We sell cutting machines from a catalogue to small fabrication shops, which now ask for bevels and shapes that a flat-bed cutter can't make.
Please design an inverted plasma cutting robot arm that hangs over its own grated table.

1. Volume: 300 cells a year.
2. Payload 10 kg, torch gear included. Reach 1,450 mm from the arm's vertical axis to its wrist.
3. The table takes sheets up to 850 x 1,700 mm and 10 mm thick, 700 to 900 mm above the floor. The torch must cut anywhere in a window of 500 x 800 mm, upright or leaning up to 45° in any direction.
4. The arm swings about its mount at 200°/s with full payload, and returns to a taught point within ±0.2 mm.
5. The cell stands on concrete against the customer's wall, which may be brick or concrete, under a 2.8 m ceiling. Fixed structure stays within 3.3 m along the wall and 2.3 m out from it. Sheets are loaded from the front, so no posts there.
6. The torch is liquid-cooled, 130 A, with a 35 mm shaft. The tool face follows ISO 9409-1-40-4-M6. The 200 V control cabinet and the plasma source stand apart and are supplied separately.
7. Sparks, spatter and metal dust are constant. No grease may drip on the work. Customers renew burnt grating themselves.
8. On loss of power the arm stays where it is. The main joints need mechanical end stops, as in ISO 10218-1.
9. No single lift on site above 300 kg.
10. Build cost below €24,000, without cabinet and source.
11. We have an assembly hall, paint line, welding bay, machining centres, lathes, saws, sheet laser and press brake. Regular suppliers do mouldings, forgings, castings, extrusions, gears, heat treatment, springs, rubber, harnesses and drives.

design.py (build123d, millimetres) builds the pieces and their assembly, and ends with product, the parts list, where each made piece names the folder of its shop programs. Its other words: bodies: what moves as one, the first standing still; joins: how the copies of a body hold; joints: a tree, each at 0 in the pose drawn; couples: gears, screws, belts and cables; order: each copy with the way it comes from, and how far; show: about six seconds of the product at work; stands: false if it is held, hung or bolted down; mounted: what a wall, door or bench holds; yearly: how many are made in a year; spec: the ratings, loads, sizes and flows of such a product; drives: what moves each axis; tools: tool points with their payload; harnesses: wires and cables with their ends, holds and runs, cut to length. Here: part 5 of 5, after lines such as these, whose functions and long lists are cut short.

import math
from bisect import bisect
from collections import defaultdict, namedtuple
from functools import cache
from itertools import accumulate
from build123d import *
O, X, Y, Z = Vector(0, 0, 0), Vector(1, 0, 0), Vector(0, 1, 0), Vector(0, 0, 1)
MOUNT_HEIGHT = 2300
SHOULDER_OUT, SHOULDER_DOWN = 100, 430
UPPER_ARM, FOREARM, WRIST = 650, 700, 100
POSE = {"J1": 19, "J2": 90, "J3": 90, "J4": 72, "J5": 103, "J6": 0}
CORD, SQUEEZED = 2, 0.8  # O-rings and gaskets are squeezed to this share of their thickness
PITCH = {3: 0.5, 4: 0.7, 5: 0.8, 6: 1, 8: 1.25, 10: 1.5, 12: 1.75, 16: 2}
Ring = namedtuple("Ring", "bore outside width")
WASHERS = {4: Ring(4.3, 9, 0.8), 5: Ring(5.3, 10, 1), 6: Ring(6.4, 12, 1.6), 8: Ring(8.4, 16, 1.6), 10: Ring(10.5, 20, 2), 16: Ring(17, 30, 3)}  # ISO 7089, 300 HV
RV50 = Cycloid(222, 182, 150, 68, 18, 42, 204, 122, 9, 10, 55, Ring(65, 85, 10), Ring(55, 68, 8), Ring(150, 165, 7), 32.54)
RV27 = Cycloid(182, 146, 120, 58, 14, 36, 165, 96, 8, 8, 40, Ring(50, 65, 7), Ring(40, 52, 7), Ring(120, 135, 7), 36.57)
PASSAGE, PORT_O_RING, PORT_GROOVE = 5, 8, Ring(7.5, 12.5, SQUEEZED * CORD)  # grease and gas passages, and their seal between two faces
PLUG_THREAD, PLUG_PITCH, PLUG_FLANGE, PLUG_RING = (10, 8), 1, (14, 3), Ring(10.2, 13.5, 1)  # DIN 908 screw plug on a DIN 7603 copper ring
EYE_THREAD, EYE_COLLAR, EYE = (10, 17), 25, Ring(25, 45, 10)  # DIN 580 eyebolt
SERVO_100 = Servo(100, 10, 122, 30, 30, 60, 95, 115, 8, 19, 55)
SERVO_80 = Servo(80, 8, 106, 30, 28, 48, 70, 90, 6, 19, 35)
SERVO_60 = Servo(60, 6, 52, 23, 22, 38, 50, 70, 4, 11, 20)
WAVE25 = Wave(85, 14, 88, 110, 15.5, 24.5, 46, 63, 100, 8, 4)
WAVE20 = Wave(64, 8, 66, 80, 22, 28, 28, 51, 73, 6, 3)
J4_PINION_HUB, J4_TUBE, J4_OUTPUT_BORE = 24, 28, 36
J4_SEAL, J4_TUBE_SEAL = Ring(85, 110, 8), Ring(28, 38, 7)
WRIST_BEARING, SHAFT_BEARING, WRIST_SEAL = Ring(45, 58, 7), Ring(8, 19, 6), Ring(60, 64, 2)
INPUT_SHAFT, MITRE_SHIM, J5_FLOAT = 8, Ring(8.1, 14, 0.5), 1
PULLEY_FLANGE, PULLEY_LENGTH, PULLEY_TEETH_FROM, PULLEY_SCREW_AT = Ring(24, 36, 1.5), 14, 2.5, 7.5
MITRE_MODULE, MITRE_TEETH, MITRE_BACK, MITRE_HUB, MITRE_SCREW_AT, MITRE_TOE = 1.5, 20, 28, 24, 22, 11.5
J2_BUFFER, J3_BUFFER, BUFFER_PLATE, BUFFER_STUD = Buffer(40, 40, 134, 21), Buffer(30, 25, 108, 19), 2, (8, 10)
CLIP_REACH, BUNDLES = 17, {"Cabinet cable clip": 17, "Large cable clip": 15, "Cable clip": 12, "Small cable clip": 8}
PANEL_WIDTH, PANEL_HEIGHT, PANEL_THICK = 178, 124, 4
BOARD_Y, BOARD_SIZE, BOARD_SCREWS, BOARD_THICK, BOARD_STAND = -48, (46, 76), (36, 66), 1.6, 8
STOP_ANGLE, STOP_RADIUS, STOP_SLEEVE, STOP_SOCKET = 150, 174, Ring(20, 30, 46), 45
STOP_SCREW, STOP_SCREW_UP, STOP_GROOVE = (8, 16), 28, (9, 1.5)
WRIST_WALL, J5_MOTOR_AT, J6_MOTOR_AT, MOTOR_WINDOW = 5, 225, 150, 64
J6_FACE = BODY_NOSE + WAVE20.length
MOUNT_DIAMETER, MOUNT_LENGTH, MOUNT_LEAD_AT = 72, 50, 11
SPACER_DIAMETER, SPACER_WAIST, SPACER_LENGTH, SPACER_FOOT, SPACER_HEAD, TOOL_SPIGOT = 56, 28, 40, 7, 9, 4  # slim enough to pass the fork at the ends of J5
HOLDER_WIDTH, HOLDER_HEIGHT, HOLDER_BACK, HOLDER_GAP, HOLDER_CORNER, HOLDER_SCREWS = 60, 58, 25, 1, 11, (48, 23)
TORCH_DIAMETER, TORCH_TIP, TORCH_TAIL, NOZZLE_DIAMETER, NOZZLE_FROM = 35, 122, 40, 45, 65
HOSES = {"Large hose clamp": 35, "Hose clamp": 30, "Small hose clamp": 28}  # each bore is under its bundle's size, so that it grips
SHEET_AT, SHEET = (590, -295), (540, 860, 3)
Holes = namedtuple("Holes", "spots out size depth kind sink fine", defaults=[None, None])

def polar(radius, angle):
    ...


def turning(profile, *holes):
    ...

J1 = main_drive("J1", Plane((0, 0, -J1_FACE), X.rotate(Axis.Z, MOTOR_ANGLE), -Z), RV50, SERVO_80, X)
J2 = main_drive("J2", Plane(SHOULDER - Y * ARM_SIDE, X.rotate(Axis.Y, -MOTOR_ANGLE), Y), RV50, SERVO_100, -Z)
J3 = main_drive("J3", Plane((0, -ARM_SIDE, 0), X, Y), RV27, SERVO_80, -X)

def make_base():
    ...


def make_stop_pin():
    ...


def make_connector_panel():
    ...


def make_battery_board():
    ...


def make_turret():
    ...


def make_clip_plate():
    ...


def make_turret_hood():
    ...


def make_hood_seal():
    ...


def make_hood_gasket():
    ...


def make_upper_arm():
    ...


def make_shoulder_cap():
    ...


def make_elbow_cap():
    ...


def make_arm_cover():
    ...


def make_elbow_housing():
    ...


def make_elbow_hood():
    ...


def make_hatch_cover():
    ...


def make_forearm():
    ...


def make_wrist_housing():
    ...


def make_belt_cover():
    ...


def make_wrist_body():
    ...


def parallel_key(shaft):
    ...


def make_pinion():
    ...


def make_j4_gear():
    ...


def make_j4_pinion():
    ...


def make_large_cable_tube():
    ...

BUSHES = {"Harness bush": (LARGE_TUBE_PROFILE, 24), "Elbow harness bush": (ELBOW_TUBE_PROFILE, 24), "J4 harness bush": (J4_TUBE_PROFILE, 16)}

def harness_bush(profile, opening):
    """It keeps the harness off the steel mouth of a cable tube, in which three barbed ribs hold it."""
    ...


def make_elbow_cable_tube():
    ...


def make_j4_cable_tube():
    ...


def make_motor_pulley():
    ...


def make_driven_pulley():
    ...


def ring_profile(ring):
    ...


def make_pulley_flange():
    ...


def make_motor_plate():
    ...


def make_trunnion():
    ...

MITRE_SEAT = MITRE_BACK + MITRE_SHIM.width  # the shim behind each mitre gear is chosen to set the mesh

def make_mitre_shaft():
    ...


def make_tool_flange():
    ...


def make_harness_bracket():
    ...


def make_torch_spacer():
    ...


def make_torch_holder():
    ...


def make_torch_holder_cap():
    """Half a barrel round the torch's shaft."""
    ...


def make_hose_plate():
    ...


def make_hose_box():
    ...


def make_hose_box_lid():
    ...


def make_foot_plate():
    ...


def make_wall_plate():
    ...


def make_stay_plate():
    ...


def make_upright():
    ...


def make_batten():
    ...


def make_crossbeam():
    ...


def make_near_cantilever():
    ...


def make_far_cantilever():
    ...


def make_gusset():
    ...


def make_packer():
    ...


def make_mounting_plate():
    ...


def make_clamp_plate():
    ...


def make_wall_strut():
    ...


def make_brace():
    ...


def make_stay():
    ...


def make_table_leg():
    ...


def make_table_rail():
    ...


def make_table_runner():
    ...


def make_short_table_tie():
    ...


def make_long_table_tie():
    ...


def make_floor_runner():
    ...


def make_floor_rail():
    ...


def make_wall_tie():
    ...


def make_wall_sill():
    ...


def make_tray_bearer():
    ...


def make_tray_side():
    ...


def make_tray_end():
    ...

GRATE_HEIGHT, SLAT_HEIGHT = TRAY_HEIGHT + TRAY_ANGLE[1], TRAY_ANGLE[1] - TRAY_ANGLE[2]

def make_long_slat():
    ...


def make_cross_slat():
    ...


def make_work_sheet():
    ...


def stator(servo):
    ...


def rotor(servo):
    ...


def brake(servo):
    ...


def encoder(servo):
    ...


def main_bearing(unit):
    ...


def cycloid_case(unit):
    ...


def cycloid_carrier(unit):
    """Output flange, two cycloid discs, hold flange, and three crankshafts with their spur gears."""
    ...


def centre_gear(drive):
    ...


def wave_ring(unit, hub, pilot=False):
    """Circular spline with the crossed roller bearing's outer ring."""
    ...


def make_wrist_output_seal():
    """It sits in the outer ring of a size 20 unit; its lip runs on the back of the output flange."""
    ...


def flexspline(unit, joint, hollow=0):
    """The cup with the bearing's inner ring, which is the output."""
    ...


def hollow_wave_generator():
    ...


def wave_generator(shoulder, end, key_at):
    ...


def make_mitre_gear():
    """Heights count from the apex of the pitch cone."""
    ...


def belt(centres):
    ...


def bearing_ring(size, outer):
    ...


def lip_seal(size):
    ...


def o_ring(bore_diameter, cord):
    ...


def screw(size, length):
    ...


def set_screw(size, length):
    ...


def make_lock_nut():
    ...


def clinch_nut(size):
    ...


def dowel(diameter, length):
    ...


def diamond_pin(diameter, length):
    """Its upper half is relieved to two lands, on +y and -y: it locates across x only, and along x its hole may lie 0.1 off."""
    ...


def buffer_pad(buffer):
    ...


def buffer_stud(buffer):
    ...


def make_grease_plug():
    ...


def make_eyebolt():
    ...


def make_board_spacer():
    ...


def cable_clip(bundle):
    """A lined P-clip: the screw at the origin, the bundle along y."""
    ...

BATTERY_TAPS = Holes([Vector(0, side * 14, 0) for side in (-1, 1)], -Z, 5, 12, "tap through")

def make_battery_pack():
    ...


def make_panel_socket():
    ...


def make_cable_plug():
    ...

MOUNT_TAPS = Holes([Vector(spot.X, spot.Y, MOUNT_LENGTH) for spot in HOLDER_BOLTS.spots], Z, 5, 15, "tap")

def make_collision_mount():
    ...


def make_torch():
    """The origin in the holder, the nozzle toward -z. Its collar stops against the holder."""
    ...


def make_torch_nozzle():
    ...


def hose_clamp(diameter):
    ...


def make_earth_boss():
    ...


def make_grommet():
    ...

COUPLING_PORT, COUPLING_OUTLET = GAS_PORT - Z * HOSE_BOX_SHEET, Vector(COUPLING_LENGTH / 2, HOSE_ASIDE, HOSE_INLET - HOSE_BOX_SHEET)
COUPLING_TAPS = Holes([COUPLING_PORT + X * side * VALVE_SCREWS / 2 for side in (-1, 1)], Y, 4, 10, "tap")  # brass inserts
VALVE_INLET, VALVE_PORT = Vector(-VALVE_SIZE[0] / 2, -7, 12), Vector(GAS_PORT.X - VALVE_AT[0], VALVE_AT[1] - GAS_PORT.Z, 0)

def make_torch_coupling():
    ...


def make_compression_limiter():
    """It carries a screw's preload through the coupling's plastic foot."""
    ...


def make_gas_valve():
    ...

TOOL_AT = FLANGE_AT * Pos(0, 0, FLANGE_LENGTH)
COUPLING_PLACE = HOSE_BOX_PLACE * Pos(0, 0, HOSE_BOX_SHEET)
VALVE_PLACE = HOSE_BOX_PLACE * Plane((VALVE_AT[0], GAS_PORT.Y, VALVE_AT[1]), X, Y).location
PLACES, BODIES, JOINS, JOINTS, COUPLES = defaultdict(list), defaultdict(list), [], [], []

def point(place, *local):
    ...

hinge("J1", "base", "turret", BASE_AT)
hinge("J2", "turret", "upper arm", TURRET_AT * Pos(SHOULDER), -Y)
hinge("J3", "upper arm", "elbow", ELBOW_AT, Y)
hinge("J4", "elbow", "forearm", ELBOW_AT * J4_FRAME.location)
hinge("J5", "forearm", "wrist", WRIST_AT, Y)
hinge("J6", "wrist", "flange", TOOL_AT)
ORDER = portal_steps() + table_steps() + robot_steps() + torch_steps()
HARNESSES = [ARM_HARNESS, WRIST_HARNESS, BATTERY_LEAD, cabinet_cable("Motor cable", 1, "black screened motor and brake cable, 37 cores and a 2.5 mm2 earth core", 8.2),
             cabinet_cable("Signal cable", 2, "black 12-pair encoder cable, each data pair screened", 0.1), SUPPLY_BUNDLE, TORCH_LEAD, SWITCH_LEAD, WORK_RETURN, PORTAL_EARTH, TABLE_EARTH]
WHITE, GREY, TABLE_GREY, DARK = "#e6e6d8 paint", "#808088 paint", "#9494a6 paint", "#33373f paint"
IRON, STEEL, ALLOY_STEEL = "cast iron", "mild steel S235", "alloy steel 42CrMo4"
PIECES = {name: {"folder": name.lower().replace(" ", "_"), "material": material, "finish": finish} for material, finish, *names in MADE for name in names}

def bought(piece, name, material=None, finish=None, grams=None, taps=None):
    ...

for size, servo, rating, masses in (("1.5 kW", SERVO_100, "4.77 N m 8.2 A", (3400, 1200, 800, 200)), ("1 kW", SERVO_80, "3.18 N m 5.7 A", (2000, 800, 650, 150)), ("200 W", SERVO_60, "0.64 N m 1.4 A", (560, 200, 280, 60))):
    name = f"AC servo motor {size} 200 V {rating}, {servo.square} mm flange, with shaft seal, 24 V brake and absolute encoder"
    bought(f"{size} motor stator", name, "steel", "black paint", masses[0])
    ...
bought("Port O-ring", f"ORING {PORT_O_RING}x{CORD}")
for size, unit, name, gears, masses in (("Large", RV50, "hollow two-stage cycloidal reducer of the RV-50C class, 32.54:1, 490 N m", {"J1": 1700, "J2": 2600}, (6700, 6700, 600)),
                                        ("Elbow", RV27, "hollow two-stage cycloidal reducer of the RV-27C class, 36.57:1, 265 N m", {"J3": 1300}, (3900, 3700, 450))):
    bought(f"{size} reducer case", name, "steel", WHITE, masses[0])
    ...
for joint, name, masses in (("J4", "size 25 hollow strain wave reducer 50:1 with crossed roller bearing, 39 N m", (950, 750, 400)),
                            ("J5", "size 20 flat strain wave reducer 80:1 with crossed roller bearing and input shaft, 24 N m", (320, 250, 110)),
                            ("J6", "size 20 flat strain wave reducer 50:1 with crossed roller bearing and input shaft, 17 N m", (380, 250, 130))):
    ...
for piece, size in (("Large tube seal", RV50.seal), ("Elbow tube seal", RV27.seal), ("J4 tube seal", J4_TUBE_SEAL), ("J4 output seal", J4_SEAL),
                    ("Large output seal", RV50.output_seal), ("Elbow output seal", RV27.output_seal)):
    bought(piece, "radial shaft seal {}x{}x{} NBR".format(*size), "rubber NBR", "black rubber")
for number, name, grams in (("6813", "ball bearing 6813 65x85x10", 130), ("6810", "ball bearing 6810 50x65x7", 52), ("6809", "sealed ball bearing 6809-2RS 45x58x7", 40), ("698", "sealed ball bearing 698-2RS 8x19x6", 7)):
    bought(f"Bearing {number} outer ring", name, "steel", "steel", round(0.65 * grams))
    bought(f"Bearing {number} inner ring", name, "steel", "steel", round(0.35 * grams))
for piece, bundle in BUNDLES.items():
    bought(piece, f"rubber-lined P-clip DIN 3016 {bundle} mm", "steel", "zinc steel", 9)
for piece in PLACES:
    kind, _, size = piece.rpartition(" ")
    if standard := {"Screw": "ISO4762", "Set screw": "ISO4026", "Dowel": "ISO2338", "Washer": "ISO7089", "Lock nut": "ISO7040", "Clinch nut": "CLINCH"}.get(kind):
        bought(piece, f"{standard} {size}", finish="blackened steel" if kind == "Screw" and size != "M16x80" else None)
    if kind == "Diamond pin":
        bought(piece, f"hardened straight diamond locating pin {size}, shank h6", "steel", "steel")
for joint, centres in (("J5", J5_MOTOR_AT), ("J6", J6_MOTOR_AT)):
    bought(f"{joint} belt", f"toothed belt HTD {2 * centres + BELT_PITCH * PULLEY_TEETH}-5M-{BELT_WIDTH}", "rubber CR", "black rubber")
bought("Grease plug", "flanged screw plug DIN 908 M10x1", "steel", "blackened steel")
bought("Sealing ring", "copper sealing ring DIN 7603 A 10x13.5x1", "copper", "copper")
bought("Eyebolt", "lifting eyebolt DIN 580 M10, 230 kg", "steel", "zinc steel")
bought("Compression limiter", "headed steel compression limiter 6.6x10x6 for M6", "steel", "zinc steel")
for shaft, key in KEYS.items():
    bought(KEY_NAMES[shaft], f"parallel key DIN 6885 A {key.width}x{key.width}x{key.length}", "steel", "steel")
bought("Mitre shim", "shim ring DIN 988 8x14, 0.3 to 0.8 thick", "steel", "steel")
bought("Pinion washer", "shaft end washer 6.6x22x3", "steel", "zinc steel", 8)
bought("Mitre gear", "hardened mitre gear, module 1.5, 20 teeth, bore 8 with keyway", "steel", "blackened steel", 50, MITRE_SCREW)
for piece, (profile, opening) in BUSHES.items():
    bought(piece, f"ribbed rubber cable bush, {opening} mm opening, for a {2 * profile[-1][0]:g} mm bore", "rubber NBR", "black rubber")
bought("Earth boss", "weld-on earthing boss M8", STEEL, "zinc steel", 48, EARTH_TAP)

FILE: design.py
for piece, buffer in (("Large buffer", J2_BUFFER), ("Buffer", J3_BUFFER)):
    bought(piece, f"solid polyurethane stop buffer {buffer.diameter}x{buffer.height}, 92 Shore A, bonded to a steel plate with stud M8x10", "TPU", "#d8c890 plastic")
    bought(f"{piece} stud", PIECES[piece]["bought"], "steel", "zinc steel")
bought("Stop sleeve", f"polyurethane tube {STOP_SLEEVE.bore}x{STOP_SLEEVE.outside}x{STOP_SLEEVE.width}, 92 Shore A", "TPU", "#e6e6d8 plastic")
for piece, (size, length), pitch in (("Large buffer stud", BUFFER_STUD, None), ("Buffer stud", BUFFER_STUD, None), ("Eyebolt", EYE_THREAD, None), ("Grease plug", PLUG_THREAD, PLUG_PITCH)):
    PIECES[piece]["threads"] = [{"male": True, "d": size, "pitch": pitch or PITCH[size], "from": [0, 0, 0], "to": [0, 0, -length]}]
bought("Battery pack", "lithium battery pack 3.6 V, two ER6 cells in a holder, with lead", "ABS", "black plastic", 60, BATTERY_TAPS)
bought("Board spacer", "hexagon spacer M3x8 male-female", "brass", "brass", 2, Holes([Z * BOARD_STAND], Z, 3, 6, "tap"))
PIECES["Board spacer"]["threads"].append({"male": True, "d": 3, "pitch": PITCH[3], "from": [0, 0, 0], "to": [0, 0, -PANEL_THICK]})
bought("Panel socket", "heavy-duty connector size 10 B, 42 poles and earth, 250 V 10 A, bulkhead housing and hood", "aluminium A380", "#8a9296 paint", 190)
bought("Cable plug", PIECES["Panel socket"]["bought"], "aluminium A380", "#8a9296 paint", 240)
bought("Collision mount", "spring-loaded torch collision mount for ISO 9409-1-40-4-M6", "aluminium", "aluminium", 650, MOUNT_TAPS)
bought("Torch", "liquid-cooled plasma machine torch 130 A, 35 mm shaft", "brass", "black plastic", 650)
bought("Torch nozzle", PIECES["Torch"]["bought"], "brass", "brass", 250)
bought("Torch coupling", "plasma torch connection block 130 A for current, coolant and gas", "acetal (POM)", "black plastic", 900, COUPLING_TAPS)
bought("Gas valve", "gas solenoid valve block 24 V 8 W, 12 bar", "aluminium", DARK, 400)
for piece, diameter in HOSES.items():
    bought(piece, f"pipe clamp half DIN 3015 {diameter} mm", "PP", "#1f4f48 plastic", 25)
bought("Grommet", "rubber grommet 40 mm for a 44 mm hole", "rubber EPDM", "black rubber")
bought("Work sheet", "steel sheet 3 mm, the work", STEEL, "#9c9078 paint")
PIECES["Work sheet"]["prop"] = True

STAND_OFF, DISC_RADIUS, DISC_LEAN, BEVEL, SWING = 4, 120, 20, 45, -40
TORCH_REACH = WRIST + MOUNT_LENGTH + SPACER_LENGTH + HOLDER_BACK


def torch_to(x, y, heading, bevel, seconds, swing=0, lift=0):
    """The move that brings the nozzle over x, y of the sheet. The torch leans toward the heading, which lifts the wrist clear; swing turns the wrist about the torch."""
    ahead, up = (v.rotate(Axis.Z, swing).rotate(Axis.Y, bevel).rotate(Axis.Z, heading) for v in (X, Z))
    centre = Vector(SHEET_AT) + Vector(x, y, GRATE_HEIGHT + SHEET[2] + STAND_OFF + lift) + up * TORCH_TIP - ahead * TORCH_REACH
    out, down = math.hypot(centre.X, centre.Y) - SHOULDER_OUT, MOUNT_HEIGHT - SHOULDER_DOWN - centre.Z
    corner = lambda a, b, opposite: math.degrees(math.acos((a * a + b * b - opposite ** 2) / (2 * a * b)))
    j1 = math.degrees(math.atan2(centre.Y, centre.X))
    j2 = math.degrees(math.atan2(out, down)) + corner(UPPER_ARM, math.hypot(out, down), FOREARM)
    j3 = 180 - corner(UPPER_ARM, FOREARM, math.hypot(out, down))
    ahead, up = (v.rotate(Axis.Z, -j1).rotate(Axis.Y, j2 - j3) for v in (ahead, up))
    j4, j5 = math.degrees(math.atan2(-ahead.Y, -ahead.X)), ahead.get_angle(-Z)
    j4 += 360 * round((heading + swing + 180 - j1 - j4) / 360)
    j6 = (-X).rotate(Axis.Y, j5).rotate(Axis.Z, j4).get_signed_angle(up, ahead)
    return {"move": {joint: round(angle - POSE[joint], 2) for joint, angle in zip(POSE, (j1, j2, j3, j4, j5, j6))}, "seconds": seconds, "steady": seconds < 0.5}

SHOW = [torch_to(*polar(DISC_RADIUS, -30), -30, DISC_LEAN, 1),
        *[torch_to(*polar(DISC_RADIUS, angle), angle, DISC_LEAN, 0.07) for angle in range(-40, -391, -10)],
        torch_to(DISC_RADIUS, -300, -360, DISC_LEAN, 0.6, lift=90), torch_to(SHEET[0] / 2, -400, -360, BEVEL, 0.6, SWING),
        *[torch_to(SHEET[0] / 2, y, -360, BEVEL, 0.1, SWING) for y in range(-350, 1, 50)],
        {"move": dict.fromkeys(POSE, 0), "seconds": 1}]


def copies(name, piece):
    return [place * piece for place in PLACES[name]]


if __name__ == "__main__":
    assembly = Compound(children=[
        *copies("Foot plate", make_foot_plate()),  # Foot plate
        *copies("Upright", make_upright()),  # Upright
        *copies("Batten", make_batten()),  # Batten
        *copies("Crossbeam", make_crossbeam()),  # Crossbeam
        *copies("Near cantilever", make_near_cantilever()),  # Near cantilever
        *copies("Gusset", make_gusset()),  # Gusset
        *copies("Packer", make_packer()),  # Packer
        *copies("Wall strut", make_wall_strut()),  # Wall strut
        *copies("Brace", make_brace()),  # Brace
        *copies("Wall plate", make_wall_plate()),  # Wall plate
        *copies("Far cantilever", make_far_cantilever()),  # Far cantilever
        *copies("Mounting plate", make_mounting_plate()),  # Mounting plate
        *copies("Clamp plate", make_clamp_plate()),  # Clamp plate
        *copies("Earth boss", make_earth_boss()),  # Earth boss
        *copies("Stay", make_stay()),  # Stay
        *copies("Stay plate", make_stay_plate()),  # Stay plate
        *copies("Cabinet cable clip", cable_clip(BUNDLES["Cabinet cable clip"])),  # Cabinet cable clip
        *copies("Table leg", make_table_leg()),  # Table leg
        *copies("Table rail", make_table_rail()),  # Table rail
        *copies("Table runner", make_table_runner()),  # Table runner
        *copies("Short table tie", make_short_table_tie()),  # Short table tie
        *copies("Long table tie", make_long_table_tie()),  # Long table tie
        *copies("Floor runner", make_floor_runner()),  # Floor runner
        *copies("Floor rail", make_floor_rail()),  # Floor rail
        *copies("Wall tie", make_wall_tie()),  # Wall tie
        *copies("Wall sill", make_wall_sill()),  # Wall sill
        *copies("Tray bearer", make_tray_bearer()),  # Tray bearer
        *copies("Tray side", make_tray_side()),  # Tray side
        *copies("Tray end", make_tray_end()),  # Tray end
        *copies("Cross slat", make_cross_slat()),  # Cross slat
        *copies("Long slat", make_long_slat()),  # Long slat
        *copies("Work sheet", make_work_sheet()),  # Work sheet
        *copies("Turret", make_turret()),  # Turret
        *copies("Large tube seal", lip_seal(RV50.seal)),  # Large tube seal
        *copies("Bearing 6813 outer ring", bearing_ring(RV50.bearing, True)),  # Bearing 6813 outer ring
        *copies("Bearing 6813 inner ring", bearing_ring(RV50.bearing, False)),  # Bearing 6813 inner ring
        *copies("Large O-ring", o_ring(RV50.body + 2, CORD)),  # Large O-ring
        *copies("Large reducer case", cycloid_case(RV50)),  # Large reducer case
        *copies("Large reducer carrier", cycloid_carrier(RV50)),  # Large reducer carrier
        *copies("J1 centre gear", centre_gear(J1)),  # J1 centre gear
        *copies("Large main bearing", turning(ring_profile(main_bearing(RV50)))),  # Large main bearing
        *copies("Large output seal", lip_seal(RV50.output_seal)),  # Large output seal
        *copies("Large cable tube", make_large_cable_tube()),  # Large cable tube
        *copies("Harness bush", harness_bush(*BUSHES["Harness bush"])),  # Harness bush
        *copies("Elbow harness bush", harness_bush(*BUSHES["Elbow harness bush"])),  # Elbow harness bush
        *copies("J4 harness bush", harness_bush(*BUSHES["J4 harness bush"])),  # J4 harness bush
        *copies("Diamond pin 8x20", diamond_pin(8, 20)),  # Diamond pin 8x20
        *copies("Diamond pin 6x16", diamond_pin(6, 16)),  # Diamond pin 6x16
        *copies("Diamond pin 4x10", diamond_pin(4, 10)),  # Diamond pin 4x10
        *copies("Port O-ring", o_ring(PORT_O_RING, CORD)),  # Port O-ring
        *copies("J2 centre gear", centre_gear(J2)),  # J2 centre gear
        *copies("Large cable clip", cable_clip(BUNDLES["Large cable clip"])),  # Large cable clip
        *copies("Cable clip", cable_clip(BUNDLES["Cable clip"])),  # Cable clip
        *copies("Clip plate", make_clip_plate()),  # Clip plate
        *copies("1 kW motor stator", stator(SERVO_80)),  # 1 kW motor stator
        *copies("1 kW brake", brake(SERVO_80)),  # 1 kW brake
        *copies("1 kW encoder", encoder(SERVO_80)),  # 1 kW encoder
        *copies("1 kW motor rotor", rotor(SERVO_80)),  # 1 kW motor rotor
        *copies("Key", parallel_key(SERVO_80.shaft)),  # Key
        *copies("Motor key", parallel_key(SERVO_60.shaft)),  # Motor key
        *copies("Shaft key", parallel_key(INPUT_SHAFT)),  # Shaft key
        *copies("Pinion", make_pinion()),  # Pinion
        *copies("Pinion washer", turning(ring_profile(Ring(6.6, 22, 3)))),  # Pinion washer
        *copies("1 kW motor O-ring", o_ring(SERVO_80.pilot - 2 * CORD, CORD)),  # 1 kW motor O-ring
        *copies("1.5 kW motor stator", stator(SERVO_100)),  # 1.5 kW motor stator
        *copies("1.5 kW brake", brake(SERVO_100)),  # 1.5 kW brake
        *copies("1.5 kW encoder", encoder(SERVO_100)),  # 1.5 kW encoder
        *copies("1.5 kW motor rotor", rotor(SERVO_100)),  # 1.5 kW motor rotor
        *copies("1.5 kW motor O-ring", o_ring(SERVO_100.pilot - 2 * CORD, CORD)),  # 1.5 kW motor O-ring
        *copies("Large buffer", buffer_pad(J2_BUFFER)),  # Large buffer
        *copies("Large buffer stud", buffer_stud(J2_BUFFER)),  # Large buffer stud
        *copies("Buffer", buffer_pad(J3_BUFFER)),  # Buffer
        *copies("Buffer stud", buffer_stud(J3_BUFFER)),  # Buffer stud
        *copies("Grease plug", make_grease_plug()),  # Grease plug
        *copies("Sealing ring", turning(ring_profile(PLUG_RING))),  # Sealing ring
        *copies("Base", make_base()),  # Base
        *copies("Stop pin", make_stop_pin()),  # Stop pin
        *copies("Stop sleeve", turning(ring_profile(STOP_SLEEVE))),  # Stop sleeve
        *copies("Set screw M8x16", set_screw(*STOP_SCREW)),  # Set screw M8x16
        *copies("Eyebolt", make_eyebolt()),  # Eyebolt
        *copies("Battery pack", make_battery_pack()),  # Battery pack
        *copies("Dowel 12x24", dowel(12, 24)),  # Dowel 12x24
        *copies("Washer M4", turning(ring_profile(WASHERS[4]))),  # Washer M4
        *copies("Washer M5", turning(ring_profile(WASHERS[5]))),  # Washer M5
        *copies("Washer M6", turning(ring_profile(WASHERS[6]))),  # Washer M6
        *copies("Washer M8", turning(ring_profile(WASHERS[8]))),  # Washer M8
        *copies("Washer M10", turning(ring_profile(WASHERS[10]))),  # Washer M10
        *copies("Washer M16", turning(ring_profile(WASHERS[16]))),  # Washer M16
        *copies("Lock nut M16", make_lock_nut()),  # Lock nut M16
        *copies("Hatch cover", make_hatch_cover()),  # Hatch cover
        *copies("J4 tube seal", lip_seal(J4_TUBE_SEAL)),  # J4 tube seal
        *copies("J4 circular spline", wave_ring(WAVE25, 40)),  # J4 circular spline
        *copies("J4 flexspline", flexspline(WAVE25, "J4", J4_OUTPUT_BORE)),  # J4 flexspline
        *copies("J4 wave generator", hollow_wave_generator()),  # J4 wave generator
        *copies("J4 gear", make_j4_gear()),  # J4 gear
        *copies("J4 cable tube", make_j4_cable_tube()),  # J4 cable tube
        *copies("J4 output seal", lip_seal(J4_SEAL)),  # J4 output seal
        *copies("200 W motor stator", stator(SERVO_60)),  # 200 W motor stator
        *copies("200 W brake", brake(SERVO_60)),  # 200 W brake
        *copies("200 W encoder", encoder(SERVO_60)),  # 200 W encoder
        *copies("200 W motor rotor", rotor(SERVO_60)),  # 200 W motor rotor
        *copies("J4 pinion", make_j4_pinion()),  # J4 pinion
        *copies("Set screw M3x6", set_screw(3, 6)),  # Set screw M3x6
        *copies("Dowel 6x16", dowel(6, 16)),  # Dowel 6x16
        *copies("Dowel 4x10", dowel(4, 10)),  # Dowel 4x10
        *copies("Elbow housing", make_elbow_housing()),  # Elbow housing
        *copies("Elbow tube seal", lip_seal(RV27.seal)),  # Elbow tube seal
        *copies("Bearing 6810 outer ring", bearing_ring(RV27.bearing, True)),  # Bearing 6810 outer ring
        *copies("Bearing 6810 inner ring", bearing_ring(RV27.bearing, False)),  # Bearing 6810 inner ring
        *copies("Elbow O-ring", o_ring(RV27.body + 2, CORD)),  # Elbow O-ring
        *copies("Elbow reducer case", cycloid_case(RV27)),  # Elbow reducer case
        *copies("Elbow reducer carrier", cycloid_carrier(RV27)),  # Elbow reducer carrier
        *copies("J3 centre gear", centre_gear(J3)),  # J3 centre gear
        *copies("Elbow main bearing", turning(ring_profile(main_bearing(RV27)))),  # Elbow main bearing
        *copies("Elbow output seal", lip_seal(RV27.output_seal)),  # Elbow output seal
        *copies("Elbow cable tube", make_elbow_cable_tube()),  # Elbow cable tube
        *copies("Small cable clip", cable_clip(BUNDLES["Small cable clip"])),  # Small cable clip
        *copies("Upper arm", make_upper_arm()),  # Upper arm
        *copies("Forearm", make_forearm()),  # Forearm
        *copies("Trunnion", make_trunnion()),  # Trunnion
        *copies("Bearing 698 outer ring", bearing_ring(SHAFT_BEARING, True)),  # Bearing 698 outer ring
        *copies("Bearing 698 inner ring", bearing_ring(SHAFT_BEARING, False)),  # Bearing 698 inner ring
        *copies("Mitre shaft", make_mitre_shaft()),  # Mitre shaft
        *copies("Mitre gear", make_mitre_gear()),  # Mitre gear
        *copies("Mitre shim", turning(ring_profile(MITRE_SHIM))),  # Mitre shim
        *copies("J6 circular spline", wave_ring(WAVE20, 12, pilot=True)),  # J6 circular spline
        *copies("J6 flexspline", flexspline(WAVE20, "J6")),  # J6 flexspline
        *copies("J6 output seal", make_wrist_output_seal()),  # J6 output seal
        *copies("J6 wave generator", wave_generator(J6_FACE - MITRE_SEAT, J6_FACE - MITRE_TOE, J6_FACE - MITRE_SCREW_AT)),  # J6 wave generator
        *copies("Wrist housing", make_wrist_housing()),  # Wrist housing
        *copies("Wrist body", make_wrist_body()),  # Wrist body
        *copies("Bearing 6809 outer ring", bearing_ring(WRIST_BEARING, True)),  # Bearing 6809 outer ring
        *copies("Bearing 6809 inner ring", bearing_ring(WRIST_BEARING, False)),  # Bearing 6809 inner ring
        *copies("J5 circular spline", wave_ring(WAVE20, 12)),  # J5 circular spline
        *copies("J5 flexspline", flexspline(WAVE20, "J5")),  # J5 flexspline
        *copies("J5 output seal", make_wrist_output_seal()),  # J5 output seal
        *copies("J5 wave generator", wave_generator(WAVE20.length, WAVE20.length + PULLEY_LENGTH, WAVE20.length + PULLEY_SCREW_AT)),  # J5 wave generator
        *copies("Tool flange", make_tool_flange()),  # Tool flange
        *copies("Motor plate", make_motor_plate()),  # Motor plate
        *copies("Motor pulley", make_motor_pulley()),  # Motor pulley
        *copies("Pulley flange", make_pulley_flange()),  # Pulley flange
        *copies("Driven pulley", make_driven_pulley()),  # Driven pulley
        *copies("J5 belt", belt(J5_MOTOR_AT)),  # J5 belt
        *copies("J6 belt", belt(J6_MOTOR_AT)),  # J6 belt
        *copies("Harness bracket", make_harness_bracket()),  # Harness bracket
        *copies("Clinch nut M5", clinch_nut(5)),  # Clinch nut M5
        *copies("Connector panel", make_connector_panel()),  # Connector panel
        *copies("Panel socket", make_panel_socket()),  # Panel socket
        *copies("Board spacer", make_board_spacer()),  # Board spacer
        *copies("Battery board", make_battery_board()),  # Battery board
        *copies("Hood gasket", make_hood_gasket()),  # Hood gasket
        *copies("Hood seal", make_hood_seal()),  # Hood seal
        *copies("Turret hood", make_turret_hood()),  # Turret hood
        *copies("Arm cover", make_arm_cover()),  # Arm cover
        *copies("Elbow hood", make_elbow_hood()),  # Elbow hood
        *copies("Shoulder cap", make_shoulder_cap()),  # Shoulder cap
        *copies("Elbow cap", make_elbow_cap()),  # Elbow cap
        *copies("Belt cover", make_belt_cover()),  # Belt cover
        *copies("Cable plug", make_cable_plug()),  # Cable plug
        *copies("Hose plate", make_hose_plate()),  # Hose plate
        *copies("Clinch nut M6", clinch_nut(6)),  # Clinch nut M6
        *copies("Hose box", make_hose_box()),  # Hose box
        *copies("Clinch nut M4", clinch_nut(4)),  # Clinch nut M4
        *copies("Grommet", make_grommet()),  # Grommet
        *copies("Torch coupling", make_torch_coupling()),  # Torch coupling
        *copies("Compression limiter", make_compression_limiter()),  # Compression limiter
        *copies("Small hose clamp", hose_clamp(HOSES["Small hose clamp"])),  # Small hose clamp
        *copies("Hose clamp", hose_clamp(HOSES["Hose clamp"])),  # Hose clamp
        *copies("Large hose clamp", hose_clamp(HOSES["Large hose clamp"])),  # Large hose clamp
        *copies("Torch spacer", make_torch_spacer()),  # Torch spacer
        *copies("Collision mount", make_collision_mount()),  # Collision mount
        *copies("Torch holder", make_torch_holder()),  # Torch holder
        *copies("Torch", make_torch()),  # Torch
        *copies("Torch nozzle", make_torch_nozzle()),  # Torch nozzle
        *copies("Torch holder cap", make_torch_holder_cap()),  # Torch holder cap
        *copies("Hose box lid", make_hose_box_lid()),  # Hose box lid
        *copies("Gas valve", make_gas_valve()),  # Gas valve
        *copies("Screw M3x6", screw(3, 6)),  # Screw M3x6
        *copies("Screw M3x12", screw(3, 12)),  # Screw M3x12
        *copies("Screw M3x14", screw(3, 14)),  # Screw M3x14
        *copies("Screw M4x8", screw(4, 8)),  # Screw M4x8
        *copies("Screw M4x10", screw(4, 10)),  # Screw M4x10
        *copies("Screw M4x12", screw(4, 12)),  # Screw M4x12
        *copies("Screw M4x14", screw(4, 14)),  # Screw M4x14
        *copies("Screw M4x16", screw(4, 16)),  # Screw M4x16
        *copies("Screw M4x25", screw(4, 25)),  # Screw M4x25
        *copies("Screw M5x10", screw(5, 10)),  # Screw M5x10
        *copies("Screw M5x12", screw(5, 12)),  # Screw M5x12
        *copies("Screw M5x16", screw(5, 16)),  # Screw M5x16
        *copies("Screw M5x20", screw(5, 20)),  # Screw M5x20
        *copies("Screw M6x16", screw(6, 16)),  # Screw M6x16
        *copies("Screw M6x20", screw(6, 20)),  # Screw M6x20
        *copies("Screw M6x25", screw(6, 25)),  # Screw M6x25
        *copies("Screw M6x65", screw(6, 65)),  # Screw M6x65
        *copies("Screw M8x16", screw(8, 16)),  # Screw M8x16
        *copies("Screw M8x25", screw(8, 25)),  # Screw M8x25
        *copies("Screw M8x30", screw(8, 30)),  # Screw M8x30
        *copies("Screw M8x35", screw(8, 35)),  # Screw M8x35
        *copies("Screw M10x30", screw(10, 30)),  # Screw M10x30
        *copies("Screw M10x35", screw(10, 35)),  # Screw M10x35
        *copies("Screw M10x40", screw(10, 40)),  # Screw M10x40
        *copies("Screw M12x40", screw(12, 40)),  # Screw M12x40
        *copies("Screw M16x80", screw(16, 80)),  # Screw M16x80
    ])

product = {
    "name": "Inverted six-axis plasma cutting robot",
    "yearly": 300,
    "pieces": PIECES,
    "bodies": dict(BODIES),
    "joins": JOINS,
    "joints": JOINTS,
    "couples": COUPLES,
    # Ratings: the lesser of the reducer's and of motor x ratio x 0.8 (cycloidal) or 0.7 (strain wave).
    "drives": [{"joint": joint, "by": [f"{size} motor stator-{k}", f"{size} motor rotor-{k}"], "rated": rated, "peak": peak, "speed": speed, "brake": True, **({"with": "J5"} if joint == "J6" else {})}
               for joint, size, k, rated, peak, speed in (("J1", "1 kW", 1, 300, 900, 200), ("J2", "1.5 kW", 1, 490, 1225, 140), ("J3", "1 kW", 2, 265, 660, 200),
                                                          ("J4", "200 W", 1, 35, 98, 360), ("J5", "200 W", 2, 24, 51, 360), ("J6", "200 W", 3, 17, 39, 600))],
    "tools": [{"on": "Tool flange-1", "at": point(TOOL_AT, O), "payload_kg": 10}],
    "harnesses": HARNESSES,
    "order": ORDER,
    "show": SHOW,
    "stands": False,
    "mounted": [f"{piece}-{k + 1}" for piece in ("Foot plate", "Table leg") for k in range(len(PLACES[piece]))],
    "spec": {"grams": 645000, "volts": 200, "mates": [["Tool flange-1", "PCD 40"]], "loads": [{"on": "Tool flange-1", "newtons": 200, "way": [0, 0, -1], "at": point(TOOL_AT, O)}],
             "flows": [{"of": "air", "bar": 9, "in": point(VALVE_PLACE, VALVE_INLET + X * 3), "out": point(COUPLING_PLACE, COUPLING_OUTLET - X * 3), "bore": PASSAGE}]},
}
